We need a twin-boom reconnaissance drone, unarmed, for the fire and flood watch crews. They fly long patrols from small mown or paved strips, and their own mechanics keep the aircraft going, so damage has to be repairable in a shed. We'd build 24 a year. Cost matters in a middling way: it shouldn't feel cheap, but it isn't a showpiece.

It carries up to 38 kg of mission payload and 25 kg of petrol. I want four hours at about 110 km/h. Size it for 3.8 g in flight and a touchdown at 2.4 m/s sink. The camera has to look all round and from the horizon to straight down, sheltered from the weather, with a kilo in hand for a heavier lens. Showers and frost are normal working days.

Assembled, it has to go into the crews' shelters: 5.5 m wide, 4.5 m deep, 1.5 m high. On the road it comes apart, and no piece may need more than 3 m by 2 m of trailer bed. Two people put it together at the strip, and they shouldn't have to rewire or re-rig anything. Our ground carts and radios are all 28 V, so stay with that. The crews already own a ground starter with a 19 mm hexagon bar, and I'd like to keep using it.

# The design

**What the loads say**

I set an empty-mass budget of 96 kg. With 38 kg of payload and 25 kg of fuel that would make 159 kg at take-off. My tally of parts comes to about 103 kg, which makes 166 kg, so I reckon with 170 kg. At 3.8 g the lift is 170 × 9.81 × 3.8 = 6.3 kN. A touchdown at 2.4 m/s brings ½ × 170 × 2.4² = 490 J.

The shelter allows 5.5 m of span. I take 4.96 m with a constant 675 mm chord, which is 3.35 m². At 110 km/h that needs a lift coefficient of 0.87, so the wing works fairly hard at patrol speed. One chord from tip to tip means that ribs and skins repeat.

**Keeping the front clear**

The engine could pull from the nose or push from behind the wing. In the nose it would throw exhaust and oil over the camera's window, and the propeller would turn in the picture. I put it behind, between the booms. The turret then hangs under the belly and the nose has room for payload.

The propeller has to miss the ground and the booms. With the thrust line 640 mm up and a 440 mm radius, 200 mm is left below. The boom's axis is 715 mm away, so 715 − 440 − 79 = 196 mm is left there. At 5,000 rpm the tips run at 230 m/s. A faster engine would need a gearbox, since 7,000 rpm would take the same tips to 323 m/s. So a 16 kW flat twin drives the propeller directly, at 16,000 / 524 = 31 N m. The hub's clamp plate has a 19.2 mm hexagon for the crews' starter.

**Skins that a shed can mend**

Moulded glass fibre would be lighter and smoother. It also needs a mould for every skin, and at 24 aircraft a year those moulds hardly earn their keep. I choose 5052 sheet, laser-cut, rolled and folded: 0.46 mm on top of the wing over hat stringers, 0.38 mm below and 0.3 mm on the tail. Ribs are laser-cut birch plywood in the outer panels and the tail, and 6061 plate in the centre panel. Plywood there would stand, by my estimate, right at its compression limit in a hard landing. Shapes with double curvature and many features, such as caps, cowls and tail fittings, are sintered nylon, which needs no tooling. The large upper cover is formed ABS. The price is mass, and it shows in the check below.

**A wing in three pieces**

The main spar is drawn 6061 box. Less the wing's own 26 kg, the lift is (170 − 26) × 9.81 × 3.8 / 4.96 = 1,082 N per metre of span. At the fuselage lugs this bends the centre spar with 1,082 × 2.263² / 2 = 2,770 N m. Its 54 × 108 × 2.4 mm section sees 129 MPa, and about 135 MPa across the 50 mm lightening holes. A 2.2 mm wall would see 146 MPa there. I allow 144 MPa, which is 0.6 of yield.

The outer panels must come off. Bolted lugs above and below the spar would each carry 1,532 N m / 95 mm = 16 kN, through holes in thin walls. Instead the outer spar runs 300 mm into the centre spar as a tongue. Its pads stand 233 mm apart, so the 1,595 N m at the outer one puts 6.8 kN on the inner and 8.7 kN on the outer, at about 4 MPa on the nylon. The pads are bedded in epoxy with the panels rigged, so the angle is set once. One M8 bolt keeps the panel from sliding out, and the rear spar acts as a dowel. The outer spar's 1.8 mm wall sees 131 MPa at the outer pad, where 1.6 mm would see 146 MPa.

Four M10 screws hold the wing to the fuselage, through stepped bushes that bear in both walls of each upper longeron.

**A tail that comes off whole**

Each boom is a rolled 6061 tube, 159 mm across with a 0.61 mm wall. Two M6 fitted bolts, 194 mm apart, hold it between a pair of metal ribs. They are reached from the centre panel's open end once the outer panel is off. Booms, fins and tailplane then leave as one unit, and the rigging stays untouched. The fins reach down below the booms, which gives them area without height.

**Moving the surfaces**

Servos in the fuselage would need long cables that go slack in the cold and must be reset after every trip. I put one at each surface. Servo and driven hinge share one plate, so the 110 mm between them is fixed by the cut. Both arms are 30 mm, so the servo sees the hinge moment one to one. For an aileron at 125 km/h and full throw, with a coefficient of 0.16, that is 738 Pa × 0.765 m × 0.2325² m² × 0.16 = 4.9 N m. The servo gives 6 N m continuously and 18 N m at stall. The same type works elevator, rudders, throttle and nose wheel.

**Landing on a spring**

Oil struts would absorb more, but they bring seals that the crews must look after. A single bow of 9.53 mm 7075 plate has no moving parts. At 4.4 kN a wheel and about 105 mm of stroke it stores 2 × ½ × 4.4 × 105 = 462 J, which is 28 J short of the touchdown above. Where it leaves its beams the arm is 326 mm and the plate 216 mm wide, so it sees 439 MPa, and at most 467 MPa across the outer bolt holes. Yield is 503 MPa.

The main axle sees 4,400 N × 69 mm / 482 mm³ = 630 MPa at its shoulder, hence hardened 42CrMo4 with a ground fillet.

**The eye**

Pan and tilt each have a frameless motor without gears, so there is no backlash in the picture. The camera is balanced on its axes. With the heavier lens it weighs 2.9 kg and has about 0.009 kg m² of inertia, so 0.42 N m gives 47 rad/s², and it reaches 60°/s in a fraction of a second. A slip ring lets the pan turn without end. An acrylic dome on a foam gasket keeps the weather out. The two belly aerials are only 25 mm tall, so they end 12 mm above the top of the camera's glass and hide nothing from the horizon down. Stubs of 110 mm would hang 73 mm below that edge.

**Fire, fuel and wires**

A stainless firewall separates the engine from the tank. The tank's middle is 262 mm behind the leading edge, close to the centre of gravity, so balance hardly moves as it empties. It holds 36 litres, and 25 kg of petrol at 0.74 kg/l takes 34. A 600 W generator and a battery in the nose feed a 28 V bus with twelve fused outlets. Checks on the ground would drain the battery, so the ground cart has a capped socket on the left side, behind a 20 A fuse on the power board. The cart runs the bus with the master switch off, and is unplugged before the switch goes on, since a low battery could draw more than the fuse bears. The main loom runs along the left wall, and fuel crosses the firewall on the right. Wing leads part under the leading edge and again in the bays ahead of the booms, behind hatches.

Engine, servos, motors, camera, radios, bearings and tyres are bought.

**Building and servicing**

The tub gets its frames, longerons and nose deck first, then gear, turret, tank and avionics, the nose beams with the battery, and the engine. The centre wing follows, then the tail, the outer panels, the propeller, cowls, dome and covers. The cowls come off with the propeller on. The top cover opens on boards, radios and wing plugs.

**Check against the brief**

- Shelter: met, at 4.96 m span, 4.06 m length and 1.31 m height.
- Trailer: met. The fuselage with centre wing is 2.57 × 1.59 m, the tail 2.51 × 1.71 m and an outer panel 1.98 m long.
- Payload with full fuel: missed. My tally of parts is about 103 kg before ballast, against the 96 kg budget, so full payload and fuel make 103 + 38 + 25 = 166 kg. The spars are sized for 170 kg, which leaves about 4 kg for the changes below. The bow isn't: at 2.4 m/s its 462 J are enough for 160 kg, which leaves at most 32 kg of payload.
- Balance: five 1.6 kg weights in the nose hold it when no payload is aboard. About 18 kg can go on the nose deck. The rest must sit near the wing, and I have drawn no mounting for it there. Above and beside the tank there is no room, so a mount for the other 20 kg must be added behind it, over the gear beams, and the leads there moved aside. It is loaded with the centre wing off.
- 3.8 g: to be tested. By hand the spars see at most 135 MPa at 170 kg, against the 144 MPa that I allow; the rest of the load path needs a load test.
- 2.4 m/s sink: not met as drawn, and to be tested once changed. The bow runs close to yield. The dome stands 76 mm off the ground. With 105 mm of main stroke and 25 mm at the nose it drops 65 mm, which leaves 11 mm before the tyres squash. I estimate only about 7 mm under the propeller in a flared hard landing. Bow and nose leg must grow taller, within the shelter's spare 190 mm, by an amount to be worked out from the tyres' squash. The bow must also widen at the tub's edge, since 170 kg brings 490 J, more than the 462 J it stores at 467 MPa.
- 110 km/h for four hours: to be tested. The fuel allows 6.25 kg/h, or about 12 kW at 0.5 kg/kWh. The thick wing and its blunt trailing edge cost speed, and I expect a top speed near 125 km/h.
- Camera: travel met with the fuselage level, as the tilt runs 90° from there to straight down, with endless pan. In nose-up flight the horizon astern lies above that range. The pitch at 110 km/h must be worked out before release, and the wing's incidence set to suit. A clear view all round is missed: at the horizon the nose fork hides about 15° dead ahead, and the main gear hides some more. The radio link must be tested with the low aerials, as they may not reach as far as tall ones. Would you accept the gear's blind arcs, which a turn clears, to save the mass of retracting legs?
- Heavier lens: met, if it is balanced on the axes.
- 28 V: met for the bus, the radios and the ground cart's socket. Which plug do your carts have? The lead between cart and socket is made to suit it.
- 19 mm starter bar: met.
- Showers and frost: to be tested once changed. The pitot probe has no heater and can ice up, so a heated one must replace it. The battery mustn't be charged below 0 °C, and its protection board must be shown to prevent that.
- Two-person assembly and shed repair: to be tried with a crew.
- Price: not costed.

The model that follows doesn't have the second payload mount, the taller and wider bow, the taller nose leg, the heated pitot probe or the wing's final incidence yet. Its release waits for all of them, for the tests and for your answers on the blind arcs and the carts' plug.

design.py (build123d, millimetres) builds the pieces and their assembly, and ends with product, the parts list, where each made piece names the folder of its shop programs. Its other words: bodies: what moves as one, the first standing still; joins: how the copies of a body hold; joints: a tree, each at 0 in the pose drawn; loops: pins that close a linkage; rolls: how it runs on the floor; cables: drawn only; order: each copy with the way it comes from, and how far; show: about six seconds of the product at work; along: threaded on before the wire is fixed; carries: the load of its use; yearly: how many are made in a year; spec: the ratings, loads, sizes and flows of such a product; drives: what moves each axis; tools: tool points with their payload; balances: it walks, flies, swims or balances. Part 1 of 5:

FILE: design.py
"""Twin-boom reconnaissance aircraft, unarmed. x runs to the left wing tip, y aft from the wing's leading edge, z up from the ground."""

import functools
import math
from dataclasses import dataclass

from build123d import *


# ---------------------------------------------------------------- sheet, plate and bond lines
SKIN, LOWER_SKIN, FOIL = 0.46, 0.38, 0.3
THIN, TUB_T, LIGHT, MEDIUM, HEAVY, DECK, RIB_PLATE, LEAF, PLATE = 0.61, 0.76, 0.91, 1.21, 1.52, 2.28, 3.04, 4.76, 6.35
PLY, TAIL_PLY = 4, 3
GAP = 0.1  # bond line
PRESS = 0.01  # on the diameter of a bearing's tight ring
EDGE = 1 + SKIN  # outside radius of a skin's folds
LINING, FOIL_LINING = SKIN + GAP, FOIL + GAP
WALL, SHELL = 2, 1.5  # sintered nylon: covers and fittings; caps and the blocks of the control surfaces
SPIGOT, SPIGOT_WALL = 15, 1.8
HEM = 12
CLEAR = {3: 3.4, 4: 4.5, 5: 5.5, 6: 6.6, 8: 9, 10: 11, 12: 13}
PITCH = {3: 0.5, 4: 0.7, 5: 0.8, 6: 1, 8: 1.25, 10: 1.5, 12: 1.75}
RIVET_HOLE, PILOT = 3.3, 3.3
CLINCH_HOLE = {5: 6.4, 6: 8.7}
INSERT = {5: (6, 8), 6: (7, 10)}  # hole and length of the melt-in inserts
PANEL_HOLE, PLUG_HOLE = 12.2, 16.2  # M12 bushes of switches, aerials and glands; M16 bushes of the connectors

# ---------------------------------------------------------------- wing; sections run clockwise as (aft, up, radius)
SPAN, CHORD, WING_Z, WING_T = 4960, 675, 705, 143
WING_NOSE = [(0, 0), (30, WING_T, 75), (290, WING_T, 1500)]
WING = [*WING_NOSE, (590, 108, 300), (CHORD, 73, EDGE), (CHORD, 0)]
WING_FIXED = [(405, 0), *WING_NOSE, (405, 129.6)]  # ahead of the aileron
TIP, TIP_CAP = SPAN / 2, 40
PANEL_JOINT, PANEL_GAP = 797, 0.4
NOTCH_X, AILERON_X = 1640, 1715
LIGHT_AT, LIGHT_SIZE, LIGHT_DEPTH = (288, 68), (170, 80), 22
SPAR_AT = (155, WING_T / 2)
CENTRE_SPAR, OUTER_SPAR, SPAR_END = (53.975, 107.95, 2.4), (44.45, 95.25, 1.8), 1800  # width, height, wall
SPAR_HOLE, CENTRE_HOLES, OUTER_HOLES = 50, (-450, -345, -280, -170, -65, 0, 65, 170, 280, 345, 450), (1150, 1220, 1290, 1430, 1500, 1570, 1710)
SEAT_EASE = 0.15  # a side, in the ribs; their seats are cut to the measured lot of tube
REAR_AT = (362, 66)
CENTRE_TUBE, OUTER_TUBE = (31.75, 1.2), (25.4, 1.2)
TONGUE, DOWEL = 300, 80  # how far the outer spars reach into the centre panel
PAD_L, PAD_CHEEK, RAMP = 60, 22, 12
SPAR_BOLT_X, NUT_BLOCK = 530, (38.1, 15.875, 30)
STRINGERS, STRINGER = (105, 205, 285, 365, 448, 530), (16, 10, 8)  # under the upper skin; crown, depth and flange of their hat section
STRINGER_RUNS = {  # which stringers, and from where to where along the span
    "Centre stringer": (STRINGERS[:2], 2 - PANEL_JOINT, PANEL_JOINT - 2),
    "Short centre stringer": (STRINGERS[2:], -616, 616),
    "Outer stringer": (STRINGERS[:4], PANEL_JOINT + 2, TIP - TIP_CAP - SPIGOT - 5),
    "Short outer stringer": (STRINGERS[4:], PANEL_JOINT + 2, NOTCH_X - PLY - 1),
}
CENTRE_RIBS, OUTER_RIBS = (120, 400), (PANEL_JOINT + 4, 1080, 1360, NOTCH_X - PLY / 2)
WING_WINDOWS = [(200, 337, 18, 108), (400, 520, 22, 92), (542, 640, 22, 70)]
CENTRE_WINDOWS = [(210, 320, 46, 78), *WING_WINDOWS[1:]]  # low between the spars, where this rib and the next carry the tail's weight
BRACE_WINDOWS = [(210, 320, 32, 92), (400, 520, 16, 60), (542, 640, 16, 56)]
BOOM_WINDOWS = [(200, 337, 14, 46), (200, 337, 78, 122), (432, 550, 20, 62), (614, 660, 14, 60)]
OUTER_BOOM_WINDOWS = [(432, 575, 20, 62), BOOM_WINDOWS[-1], WING_WINDOWS[0]]
SERVO_WINDOW = (200, 358, 18, 108)
DRAIN, CENTRE_DRAINS, OUTER_DRAINS = 4, [(660, 320), (660, 510)], [(660, 940), (660, 1220), (660, 1500), (378, 1945), (378, 2250)]
WING_BOLTS, LUG_T, LUG_DROP, LUG_HALF = (60, 410), 12.7, 25.5, 17
ROOT_RING, ROOT_POST = 10, 22  # the root rib's width round the spars, and at the feet of its posts
LUG_CLEAR, WING_BUSH = 2, (18, 22)  # between lug and longeron; the bush across it, in the longeron's inner and outer wall
WING_BOLT_SEAT = (18, 7)  # the bush's counterbore, and how far its floor stands from the lug
WING_PLUG_Y, WING_PLUGS = 48, {"left aileron": 80, "left rudder": 40, "elevator": 0, "right rudder": -40, "right aileron": -80}  # under the leading edge
BAY_SOCKETS, BAY_SOCKET_UP, BAY_HATCH = {"aileron": 225, "rudder": 265, "elevator": 305}, 62, 285  # in the bay ahead of each boom
HATCH_AT, HATCH_OPEN, HATCH_SIZE, HATCH_SCREWS = (300, 1712), (120, 94), (160, 134), (140, 114)

# ---------------------------------------------------------------- booms and tail
BOOM_X, BOOM_Z, BOOM_D, BOOM_WALL = 700, 788, 158.75, THIN
BOOM_SEAM, BOOM_STRAP = 0.4, 20  # underneath
BOOM_APEX, BOOM_FRONT, BOOM_REAR = 235, 385, 2290
BOOM_POINT = [(BOOM_APEX, 5), (270, 29), (330, 52), (BOOM_FRONT, 65)]  # half widths where it leaves the skin
BOOM_BOLTS, BOOM_BOLT, BOOM_SLEEVE = (406, 600), 175, (12, 7)
BULKHEAD_T, BULKHEAD_RING, BULKHEAD_FLAT, WASHER_T = 9.53, 7, 78.1, 1.6
BOOM_RIB_T, BOOM_CLEAR = DECK, 2  # the boom is drawn against its inner rib, and clears the outer one
BRACE_RUN, BRACE_H = (385, 614), 24
BOOM_TAPER = [(2330, BOOM_D / 2), (2450, 55)]
BOOM_SPIGOT, BOOM_RIVETS = 45, (45, 135, 225, 315)
TAIL_Y, TAIL_Z, TAIL_HALF, TAIL_PLUG = 2365, 700, 600, 40
TAIL = [(225, 0), (0, 0, 12), (10, 128, 50), (115, 128, 400), (225, 108)]
TAIL_WINDOW, TAIL_RIBS = (68, 172, 11, 104), (395, 905)
TAIL_SCREWS = (70, 165)
FIN_FOOT, FIN_H, FIN_LEAN, FIN_SWEEP, FIN_CAP = (792, 2295, 535), 782, 12.3, 4.7, 12
FIN = [(230, -48), (95, -62, 400), (0, -48, 46), (0, 48, 46), (95, 62, 400), (230, 48)]
FIN_WINDOW, FIN_RIBS = (68, 171, -42, 42), (550,)
FIN_CORES, FIN_CORE_H, FIN_BOLTS, FIN_LEAD = (240, 300), 16, (115, 190), (152, 270)
FIN_SEAT, FIN_NUTS = -68, -48.5  # under the screws' washers, and under their nut plates
CAP_SCREW = 160

# ---------------------------------------------------------------- hinges and linkage
PIN_D, PIN_WALL, PIN_CHAMFER, PIN_BORE, PIN_SHORT, FUNNEL = 4, 0.6, 0.4, 4.2, 10, 14
BUSH_D, BUSH_FLANGE = 5.5, 0.75
LEAF_HALF, LEAF_REACH, FORK_HALF, BLOCK_HALF = 9, 100, 3.4, 16
SPAR_FLANGE = 18
LINK, ARM = 110, 30  # a parallelogram: servo to hinge, and both arms
BALL_SEAT, LINK_PLANE = 16, 22  # above the face that the servo is screwed to
CLEVIS, CHEEK, NUT_TRAP = 10.2, 7.8, 3  # a horn's gap for the ball, its outer cheek, and the wall before its nut
SHANK = 22  # ball's centre to the end of its link
SERVO_CASE, SERVO_W, SERVO_DEEP, SERVO_TOP, SERVO_EAR = (-70, 20), 28, 39, 8.5, 3.5
SERVO_HOLES = [(x, y) for x in (-76, 26) for y in (-8, 8)]


@dataclass(frozen=True)
class Surface:
    """A control surface. Its section is measured from the hinge line."""

    fixed: tuple  # the section ahead of it
    hinge: tuple  # the hinge line in that section
    nose: float
    keel: float  # where the flat side meets the nose
    back: tuple  # from the top of the groove's rear wall round to the foot of the trailing edge
    length: float
    lead: float  # from each end to its outer hinge
    throw: float
    skin: float = FOIL  # of the section ahead of it, like the next two
    web: float = SKIN
    ply: float = TAIL_PLY


AILERON = Surface(tuple(WING_FIXED), (442.5, 35), 35, -35, ((32.5, 86.4), (147.5, 73, 300), (232.5, 38), (232.5, -35)), TIP - AILERON_X, 70, 20, SKIN, THIN, PLY)
ELEVATOR = Surface(tuple(TAIL), (255.5, 28), 28, -28, ((30, 69), (80, 57), (80, -28)), 1300, 130, 22)  # ends clear of the rudders' swing
RUDDER = Surface(tuple(FIN), (254.5, -25), 22, -26.6, ((50, 62), (130, 47), (130, 3)), FIN_H, 70, 20)

# ---------------------------------------------------------------- fuselage
HALF, BELLY = 245, 310
FLOOR, SIDE = BELLY + TUB_T, HALF - TUB_T  # inside the tub
TUB_REAR, FIREWALL_Y, FIREWALL_T = 740, 690, 0.38
FIRE_SEAL, FIRE_SEAL_T, FIRE_SEAL_SQUEEZE = 9, 6, 1.8  # soft silicone between the firewall and the fairing
COVER_LINE = [(-1200, 560), (-660, 740), (-140, 742), (-60, 714), (-1, 714)]  # the cover's lower edge
COVER_CHAMFER, COVER_CROWN, COVER_T = (40, 29), 42, 2
NOSE_SEAM = [(-1094, BELLY), (-1094, 385), (-1200, 548)]
NOSE_Y, NOSE_CORNER = -1320, 118
NOSE_TOP = [(-1240, 590, 70), (NOSE_Y - 2, 480)]
NOSE_SCREWS = [(-1165, 530), (-1078, 360)]
NOSE_FLOOR_SCREWS = (110, -1078)
COVER_BOWS, BOW_T, BOW_SCREW = (-1120, -620, -200), 14, 14
SEAL_W, SEAL_T, SEAL_SEAT = 12, 3, 2.1  # foam tape under the cover's edge: wide, free and squeezed
NOSE_FRAME, FRAMES = (-935, -1), [(-680, 1), (-420, -1), (85, 1), (440, -1)]  # y, and the way that the flanges point
NOSE_FRAME_TOP, FRAME_TOP, FRAME_FLANGE, FRAME_RIVET, FRAME_WEB = 630, 650, 22, 13, 48
FRAME_RIVETS, FLOOR_RIVETS = (360, 480, 600), (-110, 110)
LOWER_LEG, LOWER_RUN, LOWER_PITCH, LOWER_RIVET = 19, (-1050, 660), 270, 12
UPPER_BOX, UPPER_RUN = (19.05, 50.8, 1.5), (-650, 686)
UPPER_RIVETS = (-560, -320, -80, 10, 110, 260, 460, 640)
GLANDS, GLAND_Z, FUEL_UNION = {"generator": 205, "ignition": 165, "stop": 128, "throttle": 92, "pump": -165}, 440, -205  # x in the firewall
FLOOR_DRAINS = [(x, y) for x in (-150, 150) for y in (-437, 262, 465, 660)]  # they also air the tank's bay
STATIC_PORT = (-520, 450)  # on both sides
LOOM_X, LOOM_Z, LOOM_D = 217, (420, 540), 25
SWITCHES, SWITCH_Z = (-600, -530), 560  # master and ignition stop, on the right side
CART_SOCKET, CART_HOLE = (-612, 560), 20.2  # the ground cart's, on the left side: y and z, and its hole
COWL_REAR, COWL_SPLIT = 1052, 535  # split to fit the printer
COWL_TOP = [(TUB_REAR, 821), (865, 830, 450), (975, 790, 25), (COWL_REAR, 662, 40)]
COWL_CHIN = [(COWL_REAR, 440, 60), (900, BELLY, 150), (TUB_REAR, BELLY)]
COWL_PLAN = [(TUB_REAR, HALF, 194), (962, 216, 186), (COWL_REAR + 1, 194, 166)]  # y, half width below and at the top
COWL_SHOULDER = 690
COWL_WALL, COWL_RIM, COWL_LAP = WALL, (12, 4), 12
HUB_HOLE, HUB_SLOT, ENGINE_SAG = 124, 84, 4  # the slot lets the cowl off with the propeller on; the engine sinks on its rubber
ENGINE_DROP = 55  # room under hub and tail pipe for the engine's nod in a hard landing
PIPE_SLEEVE, PIPE_SLOT = 46, 70  # the tail pipe's air-cooled sleeve, and the width of its opening
COWL_SLOT = (935, 612, 652)  # front, bottom and top of the cooling outlets
COWL_SCREWS, COWL_SCREW_Y, COWL_REAR_SCREWS = (380, 490, 570, 635), 727, (-125, 125)
SCOOP, EXHAUST = (400, 47, 870), (70, -185)
FAIRING_FRONT = (606, 815)
PITOT_Z, PITOT_L = 420, 30

# ---------------------------------------------------------------- landing gear
MAIN_X, MAIN_Y, MAIN_TYRE = 548, 556, (296, 160, 64)  # diameter, width, shoulder radius
NOSE_WHEEL_Y, NOSE_TYRE = -872, (222, 124, 14)
MAIN_RIM, NOSE_RIM = (110, 140, 60, 90), (74, 88, 46, 59)  # seat, flange, half width, bolt circle
AXLE_D, WHEEL_BEARING = 17, (17, 35, 10)  # 6003
AXLE_SHOULDER, AXLE_FILLET, AXLE_COLLAR = 25, 2.5, 3  # a collar bridges the main axle's fillet, between shoulder and bearing
AXLE_STUD, STUD_FILLET, AXLE_NUT = 29, 0.5, (18, 10.8, 14.9)  # ISO 7040 M12: flats, hexagon, height
AXLE_BORE, STEM_BORE = (8.5, 75), (14, 50)  # lightening holes in the main axle's end and the nose stem's foot: across and deep
HUB_CAP, HUB_CAP_SCREWS = (138, 20), 80  # across and high, and its bolt circle
BRAKE, BRAKE_SCREWS, BRAKE_SOCKET, BRAKE_GLAND = (110, 2), 33, 51, 60  # the drum's bore and wall; from the axle; from the centreline
BOW_X, BOW_R, BOW_PLATE, BOW_END = 457, 135, 9.53, 95
BOW_PLAN = [(85, 68), (205, 108), (HALF, 108), (BOW_X - BOW_R - 8, 96)]  # x and half width: widest at the tub's edge, where it bends most
BOW_WINDOW = [(200, 8, 6), (130, 42, 40)]
GEAR_BEAMS, BEAM_BOLTS, BEAM_HALF = (MAIN_Y - 55, MAIN_Y + 55), (-205, -85, 85, 205), 222  # they hold the bow's middle straight
GEAR_BOX = (22.225, 63.5, 1.8)
BEAM_SLEEVE, BEAM_SLEEVE_HOLE = (9.525, 6.6), 9.6  # drawn tube round each bolt through a box beam, from its lower wall to the washer
BOW_BOLTS = [(x, y) for x in BEAM_BOLTS for y in GEAR_BEAMS]
POST_RUN = (332, 652)  # an angle on each side, over the bow
FORK_X, FORK_W, FORK_TOP, FORK_T = 68, (60, 36), 246, 7.94  # wide at the crown and at the axle
STEM_D, STEM_NECK, STEM_FLATS, STEM_SHOULDER, STEER = 25, 20, 16, 250, 25
STEM_PLAY = 0.12  # off the stem, for bushes that shrink in frost and swell in the wet
STEER_LIFT = 15  # the servo stands on spacers, so that its pushrod is level halfway to the leg spring's solid length
LEG_SPRING, LEG_WASHER, LEG_BUSH = (44, 50), 4, (28, 20, 35, 1.5)  # cellular polyurethane: across and fitted length; the bushes' seat, length and flange
DECK_Z, DECK_RUN, DECK_SCREWS, POST_D, POST_DOUBLER = 400, (-932, -683), 54, 40, 110
POST_FLANGE = (104, 8, 3)  # across, and thick at its root and at its rim
DECK_T, DECK_FLANGE, DECK_WINDOW = RIB_PLATE, 60, (100, 145)
DECK_RIVETS = [*((y, DECK_Z - 18) for y in (-910, -860, -810, -705)), *((y, DECK_Z - 48) for y in (-890, -840, -730))]
PAYLOAD_HOLES = [(x, y) for x in (-222, -88, 88, 222) for y in (-880, -735)]
NOSE_BOX, NOSE_BEAM_X, NOSE_BEAM_RUN = (19.05, 38.1, 1.2), 163, (-1300, -700)  # they carry battery and trim weights in the nose
NOSE_BEAM_BOLTS = {"trim": (-1282,), "tray": (-1240, -1050), "deck": (-905, -715)}
NOSE_BEAM_HOLES = [y for row in NOSE_BEAM_BOLTS.values() for y in row]
TRIM, TRIM_T, TRIM_COUNT = [(150, -1312, 6), (192, -1288, 6), (192, -1268, 6)], 12.7, 5

# ---------------------------------------------------------------- engine and propeller
THRUST_Z, PROP_Y, PROP_ANGLE, PROP_T = 640, 1215, 38, 46
PROP_R = 440
BLADE = [(0, 100, 80, 0), (30, 100, 80, 0), (85, 82, 36, 12), (125, 100, 24, 18), (190, 122, 18, 19), (270, 120, 15, 17), (345, 86, 11, 14.5), (405, 46, 8, 13), (PROP_R, 18, 6, 12.5)]  # radius, chord, thickness, angle
PROP_BOLTS, PROP_SPIGOT, HUB_D, STARTER_HEX = 60, 25, 76, 19.2
MOUNTS, BUFFER, BUFFER_TAP = [(x, z) for x in (-125, 125) for z in (-137, 29)], 40, 10  # from the thrust line
CATCH, CATCH_STUD = (0, -137), 85  # a stud that holds the engine if the rubber parts
PLATE_RUN, PLATE_FLANGE, PLATE_RIVETS = (-167, 59), 28, (495, 525, 590, 655, 680)
PLATE_Y = FIREWALL_Y + FIREWALL_T
CARRIER_Y = PLATE_Y + RIB_PLATE + BUFFER
ENGINE_BOLTS, ENGINE_Y, ENGINE_FLANGE, ENGINE_NOSE = [(x, z) for x in (-72, 72) for z in (-82, 82)], 790, 12, 960
FAN, FAN_EYE, PLENUM_Y = (180, 34), 124, 750
GENERATOR_REAR, HUB_BOLTS, STATOR_BOLTS = 1010, 98, 56
THROTTLE_AT, THROTTLE, SERVO_LUG = (0, 122), 37.5, 6

# ---------------------------------------------------------------- turret, measured up from the tilt axis
DOME_Y, DOME_R, DOME_T, DOME_FLANGE = -165, 214, 2.2, 241
DOME_SKIRT = 18  # the dome is smoked acrylic, for the camera to see through
DOME_SCREWS, TURRET_HOLE = 231, 320
GASKET, GASKET_SEAT = 3, 2  # closed-cell EPDM foam, free and squeezed
TILT_Z, TILT = 240, 45
STOP_Z, OVERRUN = 46, 2  # the rubber stop on the yoke, and the degrees past the range at which it is met
CAMERA, GYRO_SCREWS = (90, 90, 170), [(0, -27), (0, 27)]
SLIP_SCREWS, READER_SCREWS = [(0, -15), (0, 15)], [(-24.5, -7), (-24.5, 7)]
YOKE_X, YOKE_T, YOKE_TOP, YOKE_END, YOKE_W = 66.3, LEAF, 121, 30, 76
YOKE_SKIM, YOKE_BORE = 0.4, 54.2  # both legs are faced and bored after bending
YOKE_FACE = YOKE_X + YOKE_T - YOKE_SKIM
PAN_STACK, PAN_BEARINGS, PAN_RING, PAN_TOP = (136, 154), (163, 182), 189, 208
PAN_SCREWS, SHAFT_SCREWS, STUB_SCREWS, TILT_SCREWS = 78, 52, 40, 66  # bolt circles
TILT_STACK, TILT_BEARING, TILT_SHIM, TILT_END = (78, 92), 99, 1, 107
BRIDGE_X, BRIDGE_W, BRIDGE_FEET, BRIDGE_LEAD = 196, 130, [(x, y) for x in (-211, 211) for y in (-50, 50)], 150
BRIDGE_GROMMET = 12
CHEEK_ARCH = (150, 130)  # half width and height of the room that the head turns in

# ---------------------------------------------------------------- fuel and avionics
TANK_Y, TANK = 262.5, (380, 340, 285)  # 36 litres
BAFFLES, BAFFLE_H, STIFFENER, STIFFENER_Z = (-57, 57), 200, (25, 12), 115
TANK_PAD, PAD_SEAT, PAD_W = 8, 5.5, 17  # firm nitrile foam on the frames' flanges, free and squeezed
STRAPS, STRAP_W, STRAP_FOOT = (165, 365), 25, 211
FILLER_Z, NECK_THREAD, NECK_H = 560, (42, 2), 24
VENT, VENT_OUTLET = (-3, 13), (-190, 65)  # in the pick-up's plug, and in the belly
ISOLATOR, ISOLATOR_TAP = 15, 4
TRAY_T = HEAVY
TRAY_Z = FLOOR + ISOLATOR + TRAY_T  # the avionics tray's upper face
BATTERY_TRAY, AVIONICS_TRAY = (-1145, 350, 230), (-548, 400, 200)  # y, width, length
BOARD_T, BOARD_RADIUS, BOARD_RIM, STANDOFF = 1.6, 3, 6, 10
BOARDS = {"Power board": (130, (90, 170)), "Flight board": (30, (90, 130))}  # x on the avionics tray, and size
UNITS = {  # what it is screwed to, where, its size, and the pitch of its screws
    "Battery": ("battery tray", (0, -57), (300, 104, 130), (260, 70)),
    "Attitude unit": ("avionics tray", (-55, 48), (56, 66, 40), (0, 46)),
    "Air data unit": ("avionics tray", (-55, -42), (56, 60, 28), (0, 40)),
    "Command receiver": ("avionics tray", (-130, 48), (76, 84, 46), (0, 60)),
    "Video transmitter": ("avionics tray", (-130, -46), (76, 84, 60), (0, 60)),
    "Turret drive": ("bridge", (90, 0), (80, 110, 28), (0, 84)),
    "Regulator": ("battery tray", (0, 55), (80, 110, 40), (0, 84)),
    "Ignition unit": ("engine plate", (200, 590), (56, 96, 30), (0, 110)),
    "Fuel valve": ("firewall", (-140, 586), (36, 60, 40), (0, 40)),
    "Fuel filter": ("engine plate", (-205, 642), (40, 70, 40), (0, 84)),
    "Fuel pump": ("engine plate", (-205, 536), (44, 84, 44), (0, 98)),
}
EAR = 3  # the units in the engine's bay are screwed on by their ears
OUTLET_ROWS = [("flight", "steering"), ("radios", "throttle"), ("payload", "brakes"), ("turret", "elevator"), ("right rudder", "left rudder"), ("right aileron", "left aileron")]
SOCKETS = {  # where each board's plugs stand on it
    "Power board": {"battery": (-28, -64), "cart": (0, -64), "regulator": (28, -64), **{name: (x, 20 * k - 42) for k, row in enumerate(OUTLET_ROWS) for name, x in zip(row, (-28, 28))}},
    "Flight board": {"supply": (28, -14), "engine": (28, 14), "fuel": (28, 42), "air data": (-28, -42), "transmitter": (-28, -14), "receiver": (-28, 14), "attitude": (-28, 42)},
}
AERIALS = [(-122, -790), (-190, 35)]


# ================================================================ sketch and feature helpers
X, Y, Z = Vector(1, 0, 0), Vector(0, 1, 0), Vector(0, 0, 1)
CUT, KEEP = Mode.SUBTRACT, Mode.INTERSECT
FRONT_VIEW = Plane((0, 0, 0), X, -Y)  # sketch in (x, z); its normal points forward


def along(a, b, distance):
    """The point so far from corner a toward corner b."""
    length = math.dist(a[:2], b[:2])
    return tuple(p + (q - p) * distance / length for p, q in zip(a[:2], b[:2]))


def height(line, x):
    """The height of a line of corners at x."""
    a, b = next((a, b) for a, b in zip(line, line[1:]) if a[0] <= x <= b[0])
    return a[1] + (b[1] - a[1]) * (x - a[0]) / (b[0] - a[0])


def circle_of(diameter, count, start=0):
    return [(diameter / 2 * math.cos(a), diameter / 2 * math.sin(a)) for a in (math.radians(start + 360 * k / count) for k in range(count))]


def corners_of(width, length):
    return sorted({(x * width / 2, y * length / 2) for x in (-1, 1) for y in (-1, 1)})


def inset(corners, depth, closed=True):
    """A clockwise line of corners, moved in by depth; the radii follow."""
    points, out = [Vector(*c[:2]) for c in corners], []
    for k, (corner, p) in enumerate(zip(corners, points)):
        before, after = (p - points[k - 1]).normalized(), (points[(k + 1) % len(points)] - p).normalized()
        if not closed:
            before, after = (after if k == 0 else before), (before if k == len(points) - 1 else after)
        q = p + (before + after).cross(Z) * (depth / (1 + before.dot(after)))
        radius = corner[2] + math.copysign(1, before.cross(after).Z) * depth if len(corner) > 2 else 0
        out.append((q.X, q.Y, radius) if radius > 0.2 else (q.X, q.Y))
    return out


def outline(corners):
    """The face inside corners (x, y) or (x, y, radius)."""
    points, turns = [Vector(*c[:2]) for c in corners], []
    for k, (corner, p) in enumerate(zip(corners, points)):
        a, b = (points[k - 1] - p).normalized(), (points[(k + 1) % len(points)] - p).normalized()
        half, radius = math.radians(a.get_angle(b)) / 2, corner[2] if len(corner) > 2 else 0
        reach = radius / math.tan(half)
        turns.append([p + a * reach, p + (a + b).normalized() * (radius / math.sin(half) - radius), p + b * reach] if radius else [p])
    edges = []
    for turn, following in zip(turns, turns[1:] + turns[:1]):
        if len(turn) == 3:
            edges.append(Edge.make_three_point_arc(*turn))
        if (turn[-1] - following[0]).length > 1e-6:
            edges.append(Edge.make_line(turn[-1], following[0]))
    return Face(Wire(edges))


def strip(corners, thickness):
    """The section of a bent sheet whose outside follows the corners."""
    return outline([*corners, *inset(corners, thickness, closed=False)[::-1]])


def window(x0, x1, y0, y1, radius=0):
    return outline([(x0, y0, radius), (x0, y1, radius), (x1, y1, radius), (x1, y0, radius)])


def both_sides(half):
    """A line of corners and its mirror image about x = 0."""
    return [*half, *((-c[0], *c[1:]) for c in half[::-1])]


def slab(face, z0, z1, plane=Plane.XY, mode=Mode.ADD):
    extrude(plane.offset(min(z0, z1)) * face, amount=abs(z1 - z0), dir=plane.z_dir, mode=mode)


def block(x0, x1, y0, y1, z0, z1, mode=Mode.ADD):
    with Locations(((x0 + x1) / 2, (y0 + y1) / 2, (z0 + z1) / 2)):
        Box(abs(x1 - x0), abs(y1 - y0), abs(z1 - z0), mode=mode)


def rounds(points, diameter, z0, z1, plane=Plane.XY, mode=Mode.ADD):
    with Locations(*(plane.location * Pos(x, y, (z0 + z1) / 2) for x, y in points)):
        Cylinder(diameter / 2, abs(z1 - z0), mode=mode)


def holes(points, diameter, z0, z1, plane=Plane.XY):
    rounds(points, diameter, z0, z1, plane, CUT)


def turned(profile, mode=Mode.ADD):
    """Revolves corners (radius, z) about z."""
    revolve(Plane.XZ * outline(profile), Axis.Z, mode=mode)


def blind_threads(points, size, mouth, depth, plane=Plane.XY):
    """Tapped holes from the face at mouth; depth is negative going down. The tap drill goes three pitches further."""
    holes(points, size, mouth, mouth + depth, plane)
    holes(points, round(size - PITCH[size] + 0.01, 1), mouth, mouth + depth + math.copysign(3 * PITCH[size], depth), plane)


def handed(side, about=Plane.XY):
    """Turns the piece into its mirror image for side -1."""
    if side < 0:
        mirror(about=about, mode=Mode.REPLACE)


def frame(origin, z_dir=Z, x_dir=None):
    return Plane(Vector(origin), x_dir or (X if abs(Vector(z_dir).normalized().X) < 0.9 else Y), z_dir).location


# ================================================================ the outer bodies that covers are cut from
def fin_frame(side):
    """Origin at the foot of the leading edge; x aft, y outward, z along the fin (down on the left, up on the right)."""
    lean, sweep = math.radians(FIN_LEAN), math.radians(FIN_SWEEP)
    outward = Vector(side * math.cos(lean), 0, math.sin(lean))
    aft = Y * math.cos(sweep) - Vector(-side * math.sin(lean), 0, math.cos(lean)) * math.sin(sweep)
    return frame((side * FIN_FOOT[0], *FIN_FOOT[1:]), aft.cross(outward), aft)


def surface_section(s):
    """From the groove's corner, over the back and round the nose."""
    wall, *top, foot = s.back
    return [(wall[0], s.nose), (*wall, EDGE), *(c if len(c) > 2 else (*c, EDGE) for c in top), (*foot, EDGE), (-s.nose, s.keel, s.nose - 1), (-s.nose, s.nose, s.nose - 1)]


def cover_section(depth=0, beyond=0):
    """Chamfered edges and a crowned top, up from the cover's lower edge; depth further in, and carried on beyond the sides."""
    run, rise = COVER_CHAMFER
    crown = rise + (COVER_CROWN - rise) * 2
    line = [(-HALF - 20 - beyond, -(20 + beyond) * rise / run), (-HALF + run, rise, 12), (0, crown, 1500)]
    return inset([*line, *((-c[0], *c[1:]) for c in line[1::-1])], depth, closed=False)


@functools.cache
def under_cover(depth=0, beyond=0, line=tuple(COVER_LINE)):
    """All that lies under the cover's top, or so much further in."""
    top = cover_section(depth, beyond)
    with BuildPart() as body:
        loft([FRONT_VIEW.offset(-y) * outline([(top[0][0], BELLY - 20), *((c[0], c[1] + z, *c[2:]) for c in top), (top[-1][0], BELLY - 20)]) for y, z in line], ruled=True)
    return body.part


@functools.cache
def nose_body(depth=0):
    (y0, z0), (y1, z1) = COVER_LINE[:2]
    plan = both_sides([(HALF, y1), (HALF, NOSE_Y, NOSE_CORNER)])
    side = [(NOSE_Y - 2, BELLY), NOSE_TOP[1], NOSE_TOP[0], (y1, z1 + COVER_CROWN + 2), (y1, BELLY)]
    with BuildPart() as body:
        slab(outline(inset(plan, depth)), BELLY, z1)
        slab(outline(inset(side, depth)), -HALF - 1, HALF + 1, Plane.YZ, KEEP)
        add(under_cover(depth, 0, ((2 * y0 - y1, 2 * z0 - z1), (y1, z1))), mode=KEEP)
    return body.part


@functools.cache
def cowl_body(depth=0):
    side = [(TUB_REAR - 20, COWL_TOP[0][1] - 2), *COWL_TOP[1:], *COWL_CHIN[:-1], (TUB_REAR - 20, BELLY)]
    with BuildPart() as body:
        sections = [(y, both_sides([(upper, 850), (lower, COWL_SHOULDER, 200), (lower, BELLY - 10)])) for y, lower, upper in COWL_PLAN]
        loft([FRONT_VIEW.offset(-y) * outline(inset(section, depth)) for y, section in sections], ruled=True)
        slab(outline(inset(side, depth)), -HALF - 1, HALF + 1, Plane.YZ, KEEP)
    return body.part


def blade_section(radius):
    """A section across the blade, which lies along x. z is aft; the cambered side looks forward. At the hub it is an ellipse."""
    reach = min(24, PROP_R - radius)
    chord, thickness, angle = (sum(height([(row[0], row[n]) for row in BLADE], abs(radius + reach * k / 4)) for k in range(-4, 5)) / 9 for n in (1, 2, 3))
    plane, foil = Plane((radius, 0, 0), Y, X).location * Rot(0, 0, -angle), 0.25 * math.tanh(radius / 90) ** 2
    points = [Vector(chord / 2 * c, thickness / 2 * (s * (1 + foil * c) - foil * s * s)) for c, s in circle_of(2, 12)]
    return plane * Wire([Edge.make_spline(points, periodic=True, parameters=list(range(13)))])


def blade_body():
    return Solid.make_loft([blade_section(PROP_R * k / 20) for k in range(21)])

# ================================================================ wing and tail: x aft, y up (or outward), z along the span
UNDER = Plane.XZ  # sketch in (aft, span); its normal points down
BOOM_UP = BOOM_Z - WING_Z
LUG_X = SIDE - UPPER_BOX[0] - LUG_CLEAR - LUG_T / 2
BOOM_BAY = (BOOM_X - BULKHEAD_FLAT - WASHER_T, BOOM_X + BULKHEAD_FLAT + WASHER_T + BOOM_CLEAR)  # between the boom's ribs


def upper_skin():
    return strip([along(WING[0], WING[1], 1.6), *WING[1:-1], (CHORD, 1.6)], SKIN)


def lower_skin():
    lean = WING[1][0] / WING_T
    front = LINING * math.hypot(1, lean)
    return strip([(CHORD - LINING, HEM), (CHORD - LINING, 0, EDGE), (front, 0, EDGE), (front + HEM * lean, HEM)], LOWER_SKIN)


def boom_opening(x, ease=0):
    """The plan of the upper skin's opening for a boom and its point. This gap and the panel joints are taped over for flight"""
    edge = [*BOOM_POINT, *((y, 1.5 + math.sqrt((BOOM_D / 2) ** 2 - (height(WING, y) - BOOM_UP) ** 2)) for y in (490, 590)), (630, BOOM_D / 2 + 1), (CHORD + 1, BOOM_D / 2 + 1)]
    return outline(inset([*((y, x + w) for y, w in edge), *((y, x - w) for y, w in edge[::-1])], ease))


def make_centre_upper_skin():
    with BuildPart() as skin:
        slab(upper_skin(), -PANEL_JOINT, PANEL_JOINT)
        for x in (-BOOM_X, BOOM_X):
            slab(boom_opening(x), -69, -WING_T - 1, UNDER, CUT)
            holes([(BOOM_UP, x)], BOOM_D + 1.6, CHORD - 2, CHORD + 1, Plane.YZ)
            block(CHORD - 2, CHORD + 1, 0, HEM, x - 30, x + 30, CUT)
    return skin.part


def hatch_opening(at):
    slab(centred(HATCH_OPEN, 12, at), -1, 1, UNDER, CUT)
    holes([(at[0] + a, at[1] + b) for a, b in corners_of(*HATCH_SCREWS)], CLEAR[4], -1, 1, UNDER)


def make_centre_lower_skin():
    with BuildPart() as skin:
        slab(lower_skin(), -PANEL_JOINT, PANEL_JOINT)
        for side in (-1, 1):
            block(CHORD - 3, CHORD, -1, HEM + 1, side * BOOM_X - 45, side * BOOM_X + 45, CUT)
            for y in WING_BOLTS:
                block(y - LUG_HALF - 0.5, y + LUG_HALF + 0.5, -1, 1, side * LUG_X - 7, side * LUG_X + 7, CUT)
            holes([(SPAR_AT[0], side * SPAR_BOLT_X)], 18, -1, 1, UNDER)
            holes([(y, side * x) for y, x in CENTRE_DRAINS], DRAIN, -1, 1, UNDER)
            hatch_opening((BAY_HATCH, side * BOOM_X))
        holes([(WING_PLUG_Y, x) for x in WING_PLUGS.values()], PLUG_HOLE, -1, 1, UNDER)
    return skin.part


def outer_skin(section):
    slab(section, PANEL_JOINT + PANEL_GAP, TIP - TIP_CAP - GAP)
    block(WING_FIXED[0][0], CHORD + 1, -1, WING_T, NOTCH_X, TIP, CUT)


def make_outer_upper_skin(side):
    with BuildPart() as skin:
        outer_skin(upper_skin())
        handed(side)
    return skin.part


def make_outer_lower_skin(side):
    with BuildPart() as skin:
        outer_skin(lower_skin())
        hatch_opening(HATCH_AT)
        holes(OUTER_DRAINS, DRAIN, -1, 1, UNDER)
        handed(side)
    return skin.part


def stringer_at(y):
    """In the wing's section: on a stringer's bond face, with y outward."""
    above = Vector(y, height(WING, y) + 2)
    on_skin = outline(WING).outer_wire().closest_points(above)[0]
    outward = (above - on_skin).normalized()
    return frame(on_skin - outward * (LINING + 0.04), Z, outward.cross(Z))


def make_stringer(kind):
    (crown, depth, flange), (_, start, end) = STRINGER, STRINGER_RUNS[kind]
    half = [(-crown / 2 - flange, 0), (-crown / 2, 0, 1 + FOIL), (-crown / 2, -depth, 1)]
    with BuildPart() as stringer:
        slab(strip(both_sides(half), FOIL), (start - end) / 2, (end - start) / 2)
    return stringer.part


def stringer_seats(stringers, z):
    crown, depth, flange = STRINGER
    half = [(crown / 2 + flange + 1, 2), (crown / 2 + flange + 1, -FOIL_LINING), (crown / 2 + FOIL_LINING, -FOIL_LINING, 1), (crown / 2 + FOIL_LINING, -depth - FOIL_LINING)]
    for y in stringers:
        slab(stringer_at(y) * outline(both_sides(half)), -z, z, mode=CUT)


def centred(size, radius=0, at=(0, 0)):
    return window(at[0] - size[0] / 2, at[0] + size[0] / 2, at[1] - size[1] / 2, at[1] + size[1] / 2, radius)


def make_hatch():
    with BuildPart() as hatch:
        slab(centred(HATCH_SIZE, 12), 0, THIN)
        holes(corners_of(*HATCH_SCREWS), CLEAR[4], 0, THIN)
    return hatch.part


def make_hatch_doubler():
    with BuildPart() as doubler:
        slab(centred([v - 2 for v in HATCH_SCREWS], 8), 0, LEAF)
        rounds(corners_of(*HATCH_SCREWS), 16, 0, LEAF)
        slab(centred(HATCH_OPEN, 12), 0, LEAF, mode=CUT)
        holes(corners_of(*HATCH_SCREWS), 4, 0, LEAF)
    return doubler.part


def box_tube(size, z0, z1):
    width, high, wall = size
    slab(centred((width, high)), z0, z1)
    slab(centred((width - 2 * wall, high - 2 * wall)), z0, z1, mode=CUT)


def sleeved_holes(size, stations):
    """y is up. Each bolt passes the lower wall; its sleeve drops through the upper one and keeps the box from being crushed."""
    points = [(0, z) for z in stations]
    holes(points, CLEAR[6], 0, size[1], UNDER)
    holes(points, BEAM_SLEEVE_HOLE, -size[1], 0, UNDER)


def make_tube(diameter, wall, length):
    with BuildPart() as tube:
        rounds([(0, 0)], diameter, 0, length)
        holes([(0, 0)], diameter - 2 * wall, 0, length)
    return tube.part


def make_centre_spar():
    with BuildPart() as spar:
        box_tube(CENTRE_SPAR, 2 - PANEL_JOINT, PANEL_JOINT - 2)
        holes([(0, -SPAR_BOLT_X), (0, SPAR_BOLT_X)], CLEAR[8], 0, CENTRE_SPAR[1], UNDER)
        holes([(0, x) for x in CENTRE_HOLES], SPAR_HOLE, -CENTRE_SPAR[0], CENTRE_SPAR[0], Plane.YZ)
    return spar.part


def make_outer_spar():
    """z = 0 at its bolt. The inner end is the tongue that joins the panels."""
    with BuildPart() as spar:
        box_tube(OUTER_SPAR, PANEL_JOINT - TONGUE - SPAR_BOLT_X, SPAR_END - SPAR_BOLT_X)
        holes([(0, 0)], CLEAR[8], 0, OUTER_SPAR[1], UNDER)
        holes([(0, x - SPAR_BOLT_X) for x in OUTER_HOLES], SPAR_HOLE, -OUTER_SPAR[0], OUTER_SPAR[0], Plane.YZ)
    return spar.part


def make_tongue_pad():
    """Bears in the centre spar, with a ramp ahead. Pads and dowel nose are bedded on wet epoxy with the panels rigged, which takes up the tubes' scatter."""
    wide, high = (v - 2 * (CENTRE_SPAR[2] + GAP) for v in CENTRE_SPAR[:2])
    seat = [v + 2 * GAP for v in OUTER_SPAR[:2]]
    with BuildPart() as pad:
        loft([Pos(0, 0, -PAD_L / 2) * centred([v + 2.4 for v in seat], 1), Pos(0, 0, RAMP - PAD_L / 2) * centred((wide, high), 2)])
        slab(centred((wide, high), 2), RAMP - PAD_L / 2, PAD_L / 2)
        slab(centred(seat), -PAD_L, PAD_L, mode=CUT)
        block(-wide, wide, high / 2 - PAD_CHEEK, high, -PAD_L, PAD_L, KEEP)
        holes([(0, 0)], CLEAR[8], -high, 0, UNDER)
    return pad.part


def make_dowel_nose():
    """Over the outer rear spar's end, which is z = 0."""
    r, bore = CENTRE_TUBE[0] / 2 - CENTRE_TUBE[1] - 0.125, OUTER_TUBE[0] / 2 + GAP
    return make_turned([(6, -RAMP), (8, -RAMP), (r, 0), (r, DOWEL - 2), (bore, DOWEL - 2), (bore, -GAP), (bore - 2, -GAP)])


def wing_bush_profile():
    """z = 0 on the lug; it ends flush with the tub. Its shank is faced to suit the gap to the longeron."""
    (shank, body), (bore, seat) = ((d - 0.05) / 2 for d in WING_BUSH), WING_BOLT_SEAT
    shoulder, long, lead = LUG_CLEAR + UPPER_BOX[2], LUG_CLEAR + UPPER_BOX[0] + TUB_T, 0.4
    outside = [(shank - lead, 0), (shank, lead), (shank, shoulder), (body - lead, shoulder), (body, shoulder + lead), (body, long)]
    return [(5.1, 0), *outside, (bore / 2, long), (bore / 2, seat), (5.1, seat)]


def make_nut_block():
    with BuildPart() as nut:
        Box(*NUT_BLOCK)
        holes([(0, 0)], 8, -NUT_BLOCK[1], NUT_BLOCK[1], UNDER)
    return nut.part


def spar_seat(spar, z0, z1):
    slab(centred((spar[0] + 2 * SEAT_EASE, spar[1] + 2 * SEAT_EASE), at=SPAR_AT), z0, z1, mode=CUT)


def wing_rib(thickness, spar, tube, windows, stringers):
    z = thickness / 2
    slab(outline(inset(WING, LINING)), -z, z)
    block(-1, 6, -1, HEM + 2, -z, z, CUT)
    block(CHORD - 4, CHORD, -1, HEM + 2, -z, z, CUT)
    holes([(70, 62)], 84, -z, z)
    spar_seat(spar, -z, z)
    stringer_seats(stringers, z)
    holes([REAR_AT], tube[0] + 2 * GAP, -z, z)
    for opening in windows:
        slab(window(*opening, 14), -z, z, mode=CUT)


def make_wing_rib(spar, tube, windows=WING_WINDOWS, stringers=STRINGERS, thickness=PLY):
    with BuildPart() as rib:
        wing_rib(thickness, spar, tube, windows, stringers)
    return rib.part


def make_boom_rib(outer=False):
    """The inner rib takes the boom's bolts and the sockets; the outer one takes the bolts' sleeves and passes the leads."""
    z = BOOM_RIB_T
    with BuildPart() as rib:
        wing_rib(BOOM_RIB_T, CENTRE_SPAR, CENTRE_TUBE, OUTER_BOOM_WINDOWS if outer else BOOM_WINDOWS, STRINGERS[:2])
        holes([(y, BOOM_UP) for y in BOOM_BOLTS], BOOM_SLEEVE[0] if outer else 6, -z, z)
        if not outer:
            holes([(y, BAY_SOCKET_UP) for y in BAY_SOCKETS.values()], PLUG_HOLE, -z, z)
    return rib.part


BRACE_HALF = (BOOM_BAY[0] - BOOM_RIB_T - CENTRE_RIBS[1] - DECK / 2 - GAP) / 2


def make_boom_brace():
    """A level shear panel from the boom's inner rib to the next one, for the fin's side loads. x along the span, y aft, z = 0 at the bolts."""
    with BuildPart() as brace:
        flanged(BRACE_HALF, BRACE_RUN, -BRACE_H / 2, (BRACE_H / 2, BRACE_H / 2), LIGHT)
        holes([(y, 0) for y in BOOM_BOLTS], CLEAR[6], -BRACE_HALF, BRACE_HALF, Plane.YZ)
    return brace.part


def make_boom_nut_plate():
    bolts = [(y, BOOM_UP) for y in BOOM_BOLTS]
    with BuildPart() as plate:
        block(*BOOM_BOLTS, BOOM_UP - 5, BOOM_UP + 5, -PLATE / 2, PLATE / 2)
        rounds(bolts, 18, -PLATE / 2, PLATE / 2)
        holes(bolts, 6, -PLATE, PLATE)
    return plate.part


def make_root_rib():
    """Ties both spars to the two lugs that hang into the fuselage. The posts beside the main spar widen toward their feet."""
    (front, rear), (spar, _), (tube, level) = WING_BOLTS, SPAR_AT, REAR_AT
    (ring, haunch), eye = (CENTRE_SPAR[0] / 2 + wide for wide in (ROOT_RING, ROOT_POST)), CENTRE_TUBE[0] / 2 + ROOT_RING
    foot, low, top = -LUG_DROP - 16, 8, SPAR_AT[1] + CENTRE_SPAR[1] / 2 + ROOT_RING
    posts = [(spar - haunch, 52, 40), (spar - ring, top, 6), (spar + ring, top, 6), (spar + haunch, 38, 40)]
    upper = [(front - LUG_HALF, 14, 20), *posts, (tube - eye, 38, 8), (tube - eye, level + eye, eye - 2), (tube + eye, level + eye, eye - 2), (tube + eye, 38, 8), (rear + LUG_HALF, 26, 10)]
    lugs = [(rear + LUG_HALF, foot, 14), (rear - LUG_HALF, foot, 14), (rear - LUG_HALF, low, 6), (front + LUG_HALF, low, 6), (front + LUG_HALF, foot, 14), (front - LUG_HALF, foot, 14)]
    with BuildPart() as rib:
        slab(outline([*upper, *lugs]), -LUG_T / 2, LUG_T / 2)
        spar_seat(CENTRE_SPAR, -LUG_T, LUG_T)
        holes([REAR_AT], CENTRE_TUBE[0] + 2 * GAP, -LUG_T, LUG_T)
        holes([(y, -LUG_DROP) for y in WING_BOLTS], 10, -LUG_T, LUG_T)
    return rib.part


def former(s):
    """What fills the fixed section ahead of a surface: stepped down at the rear to enter the channel spar."""
    outer, inner = inset(s.fixed, s.skin + GAP), inset(s.fixed, s.skin + s.web + 2 * GAP)
    low = [(*inner[0], 2), along(inner[0], inner[1], SPAR_FLANGE), along(outer[0], outer[1], SPAR_FLANGE + 2)]
    high = [along(outer[-1], outer[-2], SPAR_FLANGE + 2), along(inner[-1], inner[-2], SPAR_FLANGE), (*inner[-1], 2)]
    return outline([*low, *outer[1:-1], *high])


def make_aileron_rib():
    z = PLY / 2
    with BuildPart() as rib:
        slab(former(AILERON), -z, z)
        block(-1, 6, -1, HEM + 2, -z, z, CUT)
        holes([(70, 62)], 84, -z, z)
        spar_seat(OUTER_SPAR, -z, z)
        stringer_seats(STRINGERS[:4], z)
        slab(window(*SERVO_WINDOW, 6), -z, z, mode=CUT)
    return rib.part


def make_tail_rib(s, opening):
    front, _, low, high = opening
    with BuildPart() as rib:
        slab(former(s), -s.ply / 2, s.ply / 2)
        slab(window(*opening, 6), -s.ply, s.ply, mode=CUT)
        slab(window(16, front - 9, low + 6, high - 6, 20), -s.ply, s.ply, mode=CUT)
    return rib.part


def hinges(s):
    return s.lead, s.length / 2, s.length - s.lead


def make_rear_spar(s, start, end, side=1):
    """The channel that closes a fixed section; z from the driven end of its control surface."""
    inner, (x, y) = inset(s.fixed, s.skin + GAP), s.hinge
    link = s.lead - LEAF / 2 - LINK_PLANE
    with BuildPart() as spar:
        slab(strip([along(inner[-1], inner[-2], SPAR_FLANGE), (*inner[-1], s.web + 1), (*inner[0], s.web + 1), along(inner[0], inner[1], SPAR_FLANGE)], s.web), start, end)
        for z in hinges(s):
            slab(centred((2 * (LEAF_HALF + GAP), LEAF + 2 * GAP), at=(y, z)), inner[0][0] - 2, x, Plane.YZ, CUT)
        slab(centred((22, 18), 4, (y + ARM - 1, link)), inner[0][0] - 2, x, Plane.YZ, CUT)
        handed(side)
    return spar.part


def make_aileron_spar(side):
    return make_rear_spar(AILERON, NOTCH_X - AILERON_X + GAP, AILERON.length - TIP_CAP - GAP, side)


def make_tailplane_spar():
    return make_rear_spar(ELEVATOR, ELEVATOR.length / 2 - TAIL_HALF + GAP, ELEVATOR.length / 2 + TAIL_HALF - GAP)


def make_fin_spar(side):
    return make_rear_spar(RUDDER, FIN_CAP + GAP, FIN_H - FIN_CAP - GAP, side)


def leaf_eye(z):
    rounds([(0, 0)], 2 * LEAF_HALF, -z, z)
    holes([(0, 0)], BUSH_D, -z, z)


def make_hinge_leaf():
    with BuildPart() as leaf:
        slab(outline([(-LEAF_REACH, -LEAF_HALF, 4), (-LEAF_REACH, LEAF_HALF, 4), (0, LEAF_HALF), (0, -LEAF_HALF)]), -LEAF / 2, LEAF / 2)
        leaf_eye(LEAF / 2)
    return leaf.part


def servo_seat(at, depth, hole=4):
    """The window and four screw holes for a servo whose origin is at."""
    plane = Plane(at)
    slab(window(SERVO_CASE[0] - 0.3, SERVO_CASE[1] + 0.3, -SERVO_W / 2 - 0.3, SERVO_W / 2 + 0.3, 2), 0, -depth, plane, CUT)
    holes(SERVO_HOLES, hole, 0, -depth, plane)

def make_servo_leaf():
    """The driven hinge and its servo share one plate, which fixes the linkage's length."""
    upper = [(-LINK - 86, 21, 6), (-LINK + 40, 21, 6), (-LINK + 60, LEAF_HALF, 6), (0, LEAF_HALF)]
    with BuildPart() as leaf:
        slab(outline([*upper, *((c[0], -c[1], *c[2:]) for c in upper[::-1])]), -LEAF / 2, LEAF / 2)
        leaf_eye(LEAF / 2)
        servo_seat(Pos(-LINK, 0, LEAF / 2), LEAF)
    return leaf.part


def make_surface_back(s):
    """Groove wall, top and trailing edge of one bay."""
    corner, *rest, foot = surface_section(s)[:-2]
    lap = corner[1] + FOIL_LINING
    with BuildPart() as skin:
        slab(strip([(corner[0] - 10, lap), (corner[0], lap, 1), *rest, (foot[0], foot[1] + 1.6)], FOIL), -bay(s) / 2, bay(s) / 2)
    return skin.part


def make_surface_nose(s):
    """Round nose and flat side of one bay."""
    corner, *_, foot, keel, crown = surface_section(s)
    heel = along(foot, keel, FOIL_LINING)
    with BuildPart() as skin:
        slab(strip([(heel[0], heel[1] + HEM), (*heel, EDGE), keel, crown, corner], FOIL), -bay(s) / 2, bay(s) / 2)
    return skin.part


def bay(s):
    return s.length / 2 - s.lead - 2 * BLOCK_HALF - 2 * GAP


def surface_spigot(s, z0, z1):
    (x, y) = s.back[-1]
    slab(outline(inset(surface_section(s), FOIL_LINING)), z0, z1)
    block(x - 2.4, x, y - 1, y + HEM + 1, z0, z1, CUT)  # room for the hem


def surface_room(s, z0, z1, wall=SHELL):
    slab(outline(inset(surface_section(s), wall)), z0, z1, mode=CUT)


def solid_nose(s):
    return outline(inset(surface_section(s), 1)) & window(-s.nose, 16, -s.nose - 5, s.nose)


def surface_fork(s, z, reach):
    """The solid nose on each side of the hinge leaf at z, and a web behind it."""
    slab(solid_nose(s), z - reach, z + 9)
    slab(outline(inset(surface_section(s), 1)), z + 5, z + 6.5)
    block(-s.nose - 1, LEAF_HALF + 2, -s.nose - 6, s.nose + 1, z - FORK_HALF, z + FORK_HALF, CUT)
    holes([((s.back[0][0] + s.back[-1][0]) / 2, s.nose / 2 + 8)], 24, z + 4, z + 7)  # lets the powder out


def funnel(z, way):
    """Catches the hinge pin's point, which droops 2 mm across a bay, on the face at z."""
    rounds([(0, 0)], FUNNEL + 3, z, z + way * 5)
    turned([(0, z - way * 2), (PIN_BORE / 2, z - way * 2), (FUNNEL / 2, z + way * 5), (0, z + way * 5)], CUT)


def make_middle_block(s):
    with BuildPart() as part:
        slab(outline(surface_section(s)), -BLOCK_HALF, BLOCK_HALF)
        for way in (-1, 1):
            surface_spigot(s, way * BLOCK_HALF, way * (BLOCK_HALF + SPIGOT))
        surface_room(s, -BLOCK_HALF - SPIGOT, BLOCK_HALF + SPIGOT, SPIGOT_WALL)
        surface_fork(s, 0, 9)
        for way in (-1, 1):
            funnel(way * 9, way)
        holes([(0, 0)], PIN_BORE, -BLOCK_HALF, BLOCK_HALF)
    return part.part


def make_end_block(s, side, horn=False):
    """z from the end of the surface. With horn, it takes the pushrod's ball between two cheeks."""
    top, seat = s.lead + BLOCK_HALF, s.lead - LEAF / 2 - BALL_SEAT
    with BuildPart() as part:
        slab(outline(surface_section(s)), 0, top)
        surface_spigot(s, top, top + SPIGOT)
        surface_room(s, SHELL, top - 6)
        surface_room(s, SHELL, top + SPIGOT, SPIGOT_WALL)
        surface_fork(s, s.lead, s.lead - seat if horn else 9)
        rounds([(0, 0)], 12, 1, PIN_SHORT + 6)
        for z, way in ((s.lead + 9, 1), (PIN_SHORT + 6, 1)) if horn else ((s.lead - 9, -1),):
            funnel(z, way)
        holes([(0, 0)], PIN_BORE, 0, top)
        holes([(0, 0)], INSERT[5][0], 0, PIN_SHORT - 1)  # for the grub screw's insert
        if horn:
            cheek = seat - CLEVIS - CHEEK
            slab(solid_nose(s), cheek, seat - CLEVIS)
            slab(outline([(-12, 8), (-7, ARM + 7, 6), (7, ARM + 7, 6), (12, 8)]), cheek, seat + 12)
            block(-s.nose - 1, 13, 7, ARM + 12, seat - CLEVIS, seat, CUT)
            block(-s.nose - 1, -13, 10, ARM + 12, seat - CLEVIS - 2, seat, CUT)  # room for the link's lock nut
            block(-4.5, 4.5, ARM - 5, ARM + 12, 0, cheek, CUT)  # the way in for its screw
            holes([(0, ARM)], PIN_BORE, cheek, seat + 10)
            holes([(0, 0)], PIN_BORE, cheek, seat)
            block(-3.65, 3.65, ARM - 4.3, ARM + 12, seat + NUT_TRAP, seat + NUT_TRAP + 3.5, CUT)  # traps its M4 nut
        handed(side)
    return part.part


def pin_length(s):
    return s.length - 2 * PIN_SHORT + 1.6


def make_hinge_pin(s):
    with BuildPart() as pin:
        Cylinder(PIN_D / 2, pin_length(s))
        chamfer(pin.edges().filter_by(GeomType.CIRCLE), PIN_CHAMFER)
        holes([(0, 0)], PIN_D - 2 * PIN_WALL, -s.length, s.length)
    return pin.part


def make_groove_floor():
    """Fills the lower half of the wing beside the aileron's inner end."""
    size = (CHORD - WING_FIXED[0][0] - GAP, 2 * AILERON.nose, AILERON_X - NOTCH_X - 3)
    with BuildPart() as floor:
        Box(*size)
        fillet(floor.edges().filter_by(Axis.Z), EDGE)
        Box(*(v - 3 for v in size), mode=CUT)
        slab(centred([v - 22 for v in size[:2]], 12), -size[2], 0, mode=CUT)
    return floor.part


def cap(s, thickness):
    """A cap whose outer face is z = 0, with a spigot for the skin; hollow from the spigot's side."""
    slab(outline(s.fixed), 0, thickness)
    slab(former(s), thickness, thickness + SPIGOT)
    slab(outline(inset(s.fixed, s.skin + s.web + SHELL)), SHELL, thickness + SPIGOT, mode=CUT)


def light_screws():
    return [(LIGHT_AT[0] + a, LIGHT_AT[1]) for a in (-50, 50)]


def oval(grow):
    return Pos(*LIGHT_AT) * Face(Wire([Edge.make_ellipse(LIGHT_SIZE[0] / 2 + grow, LIGHT_SIZE[1] / 2 + grow)]))


def make_tip_cap(side):
    with BuildPart() as part:
        cap(AILERON, TIP_CAP)
        block(4.5, 9, 1, HEM + 5, SHELL, TIP_CAP + SPIGOT)
        block(-1, 6, -1, HEM + 2, TIP_CAP, TIP_CAP + SPIGOT, CUT)  # room for the lower skin's hem
        slab(oval(WALL), 0, LIGHT_DEPTH + 3)
        slab(oval(0), 0, LIGHT_DEPTH, mode=CUT)
        rounds(light_screws(), 11, LIGHT_DEPTH, LIGHT_DEPTH + 12)
        holes(light_screws(), PILOT, 0, TIP_CAP)
        holes([LIGHT_AT], 16, 0, TIP_CAP)
        handed(side)
    return part.part


def make_fin_cap():
    with BuildPart() as part:
        cap(RUDDER, FIN_CAP)
        for way in (-1, 1):
            block(CAP_SCREW - 7, CAP_SCREW + 7, way * 42, way * 54, SHELL, FIN_CAP + SPIGOT)
        holes([(CAP_SCREW, FIN_CAP + SPIGOT / 2)], PILOT, -70, 70, UNDER)
    return part.part


def fin_bolts():
    return [(v, u) for v in FIN_BOLTS for u in FIN_CORES]


def make_fin_skin(side):
    """Like the tailplane's skin, it is held sprung open while it goes over the glued ribs."""
    with BuildPart() as skin:
        slab(strip(FIN, FOIL), FIN_CAP + GAP, FIN_H - FIN_CAP - GAP)
        holes(fin_bolts(), CLEAR[4], 0, 70, UNDER)
        holes([FIN_LEAD], 20, 0, 70, UNDER)
        holes([(CAP_SCREW, FIN_CAP + SPIGOT / 2)], CLEAR[4], -70, 0, UNDER)
        handed(side)
    return skin.part


def make_fin_core():
    """One of the two hard points at the boom's height: a flanged rib with a pad for its nut plate."""
    z, (front, rear) = FIN_CORE_H / 2, FIN_BOLTS
    with BuildPart() as core:
        slab(former(RUDDER), -z, z)
        slab(outline(inset(FIN, 2.6)), 1.6 - z, z, mode=CUT)
        slab(former(RUDDER) & window(front - 12, rear + 12, -70, FIN_NUTS), -z, z)
        for opening in ((22, 104, -32, 32, 24), (124, 206, -32, 32, 24)):
            slab(window(*opening), -z, z, mode=CUT)
        holes([(v, 0) for v in FIN_BOLTS], CLEAR[4], -FIN_NUTS, 70, UNDER)
    return core.part


def make_fin_nut_plate():
    front, rear = FIN_BOLTS
    with BuildPart() as plate:
        slab(window(front - 9, rear + 9, -6, 6, 4), 0, LEAF)
        holes([(v, 0) for v in FIN_BOLTS], 4, 0, LEAF)
    return plate.part


def tail_screws():
    return [(v, side * (TAIL_HALF - TAIL_PLUG / 2)) for side in (-1, 1) for v in TAIL_SCREWS]


def make_tailplane_skin():
    with BuildPart() as skin:
        slab(strip(TAIL, FOIL), GAP - TAIL_HALF, TAIL_HALF - GAP)
        holes(tail_screws(), CLEAR[6], -1, 1, UNDER)
    return skin.part


def boom_rivets():
    """On the boom's outside, in its own coordinates."""
    return [Rot(0, 0, angle) * frame((BOOM_D / 2, 0, BOOM_REAR - BOOM_SPIGOT / 2), X) for angle in BOOM_RIVETS]
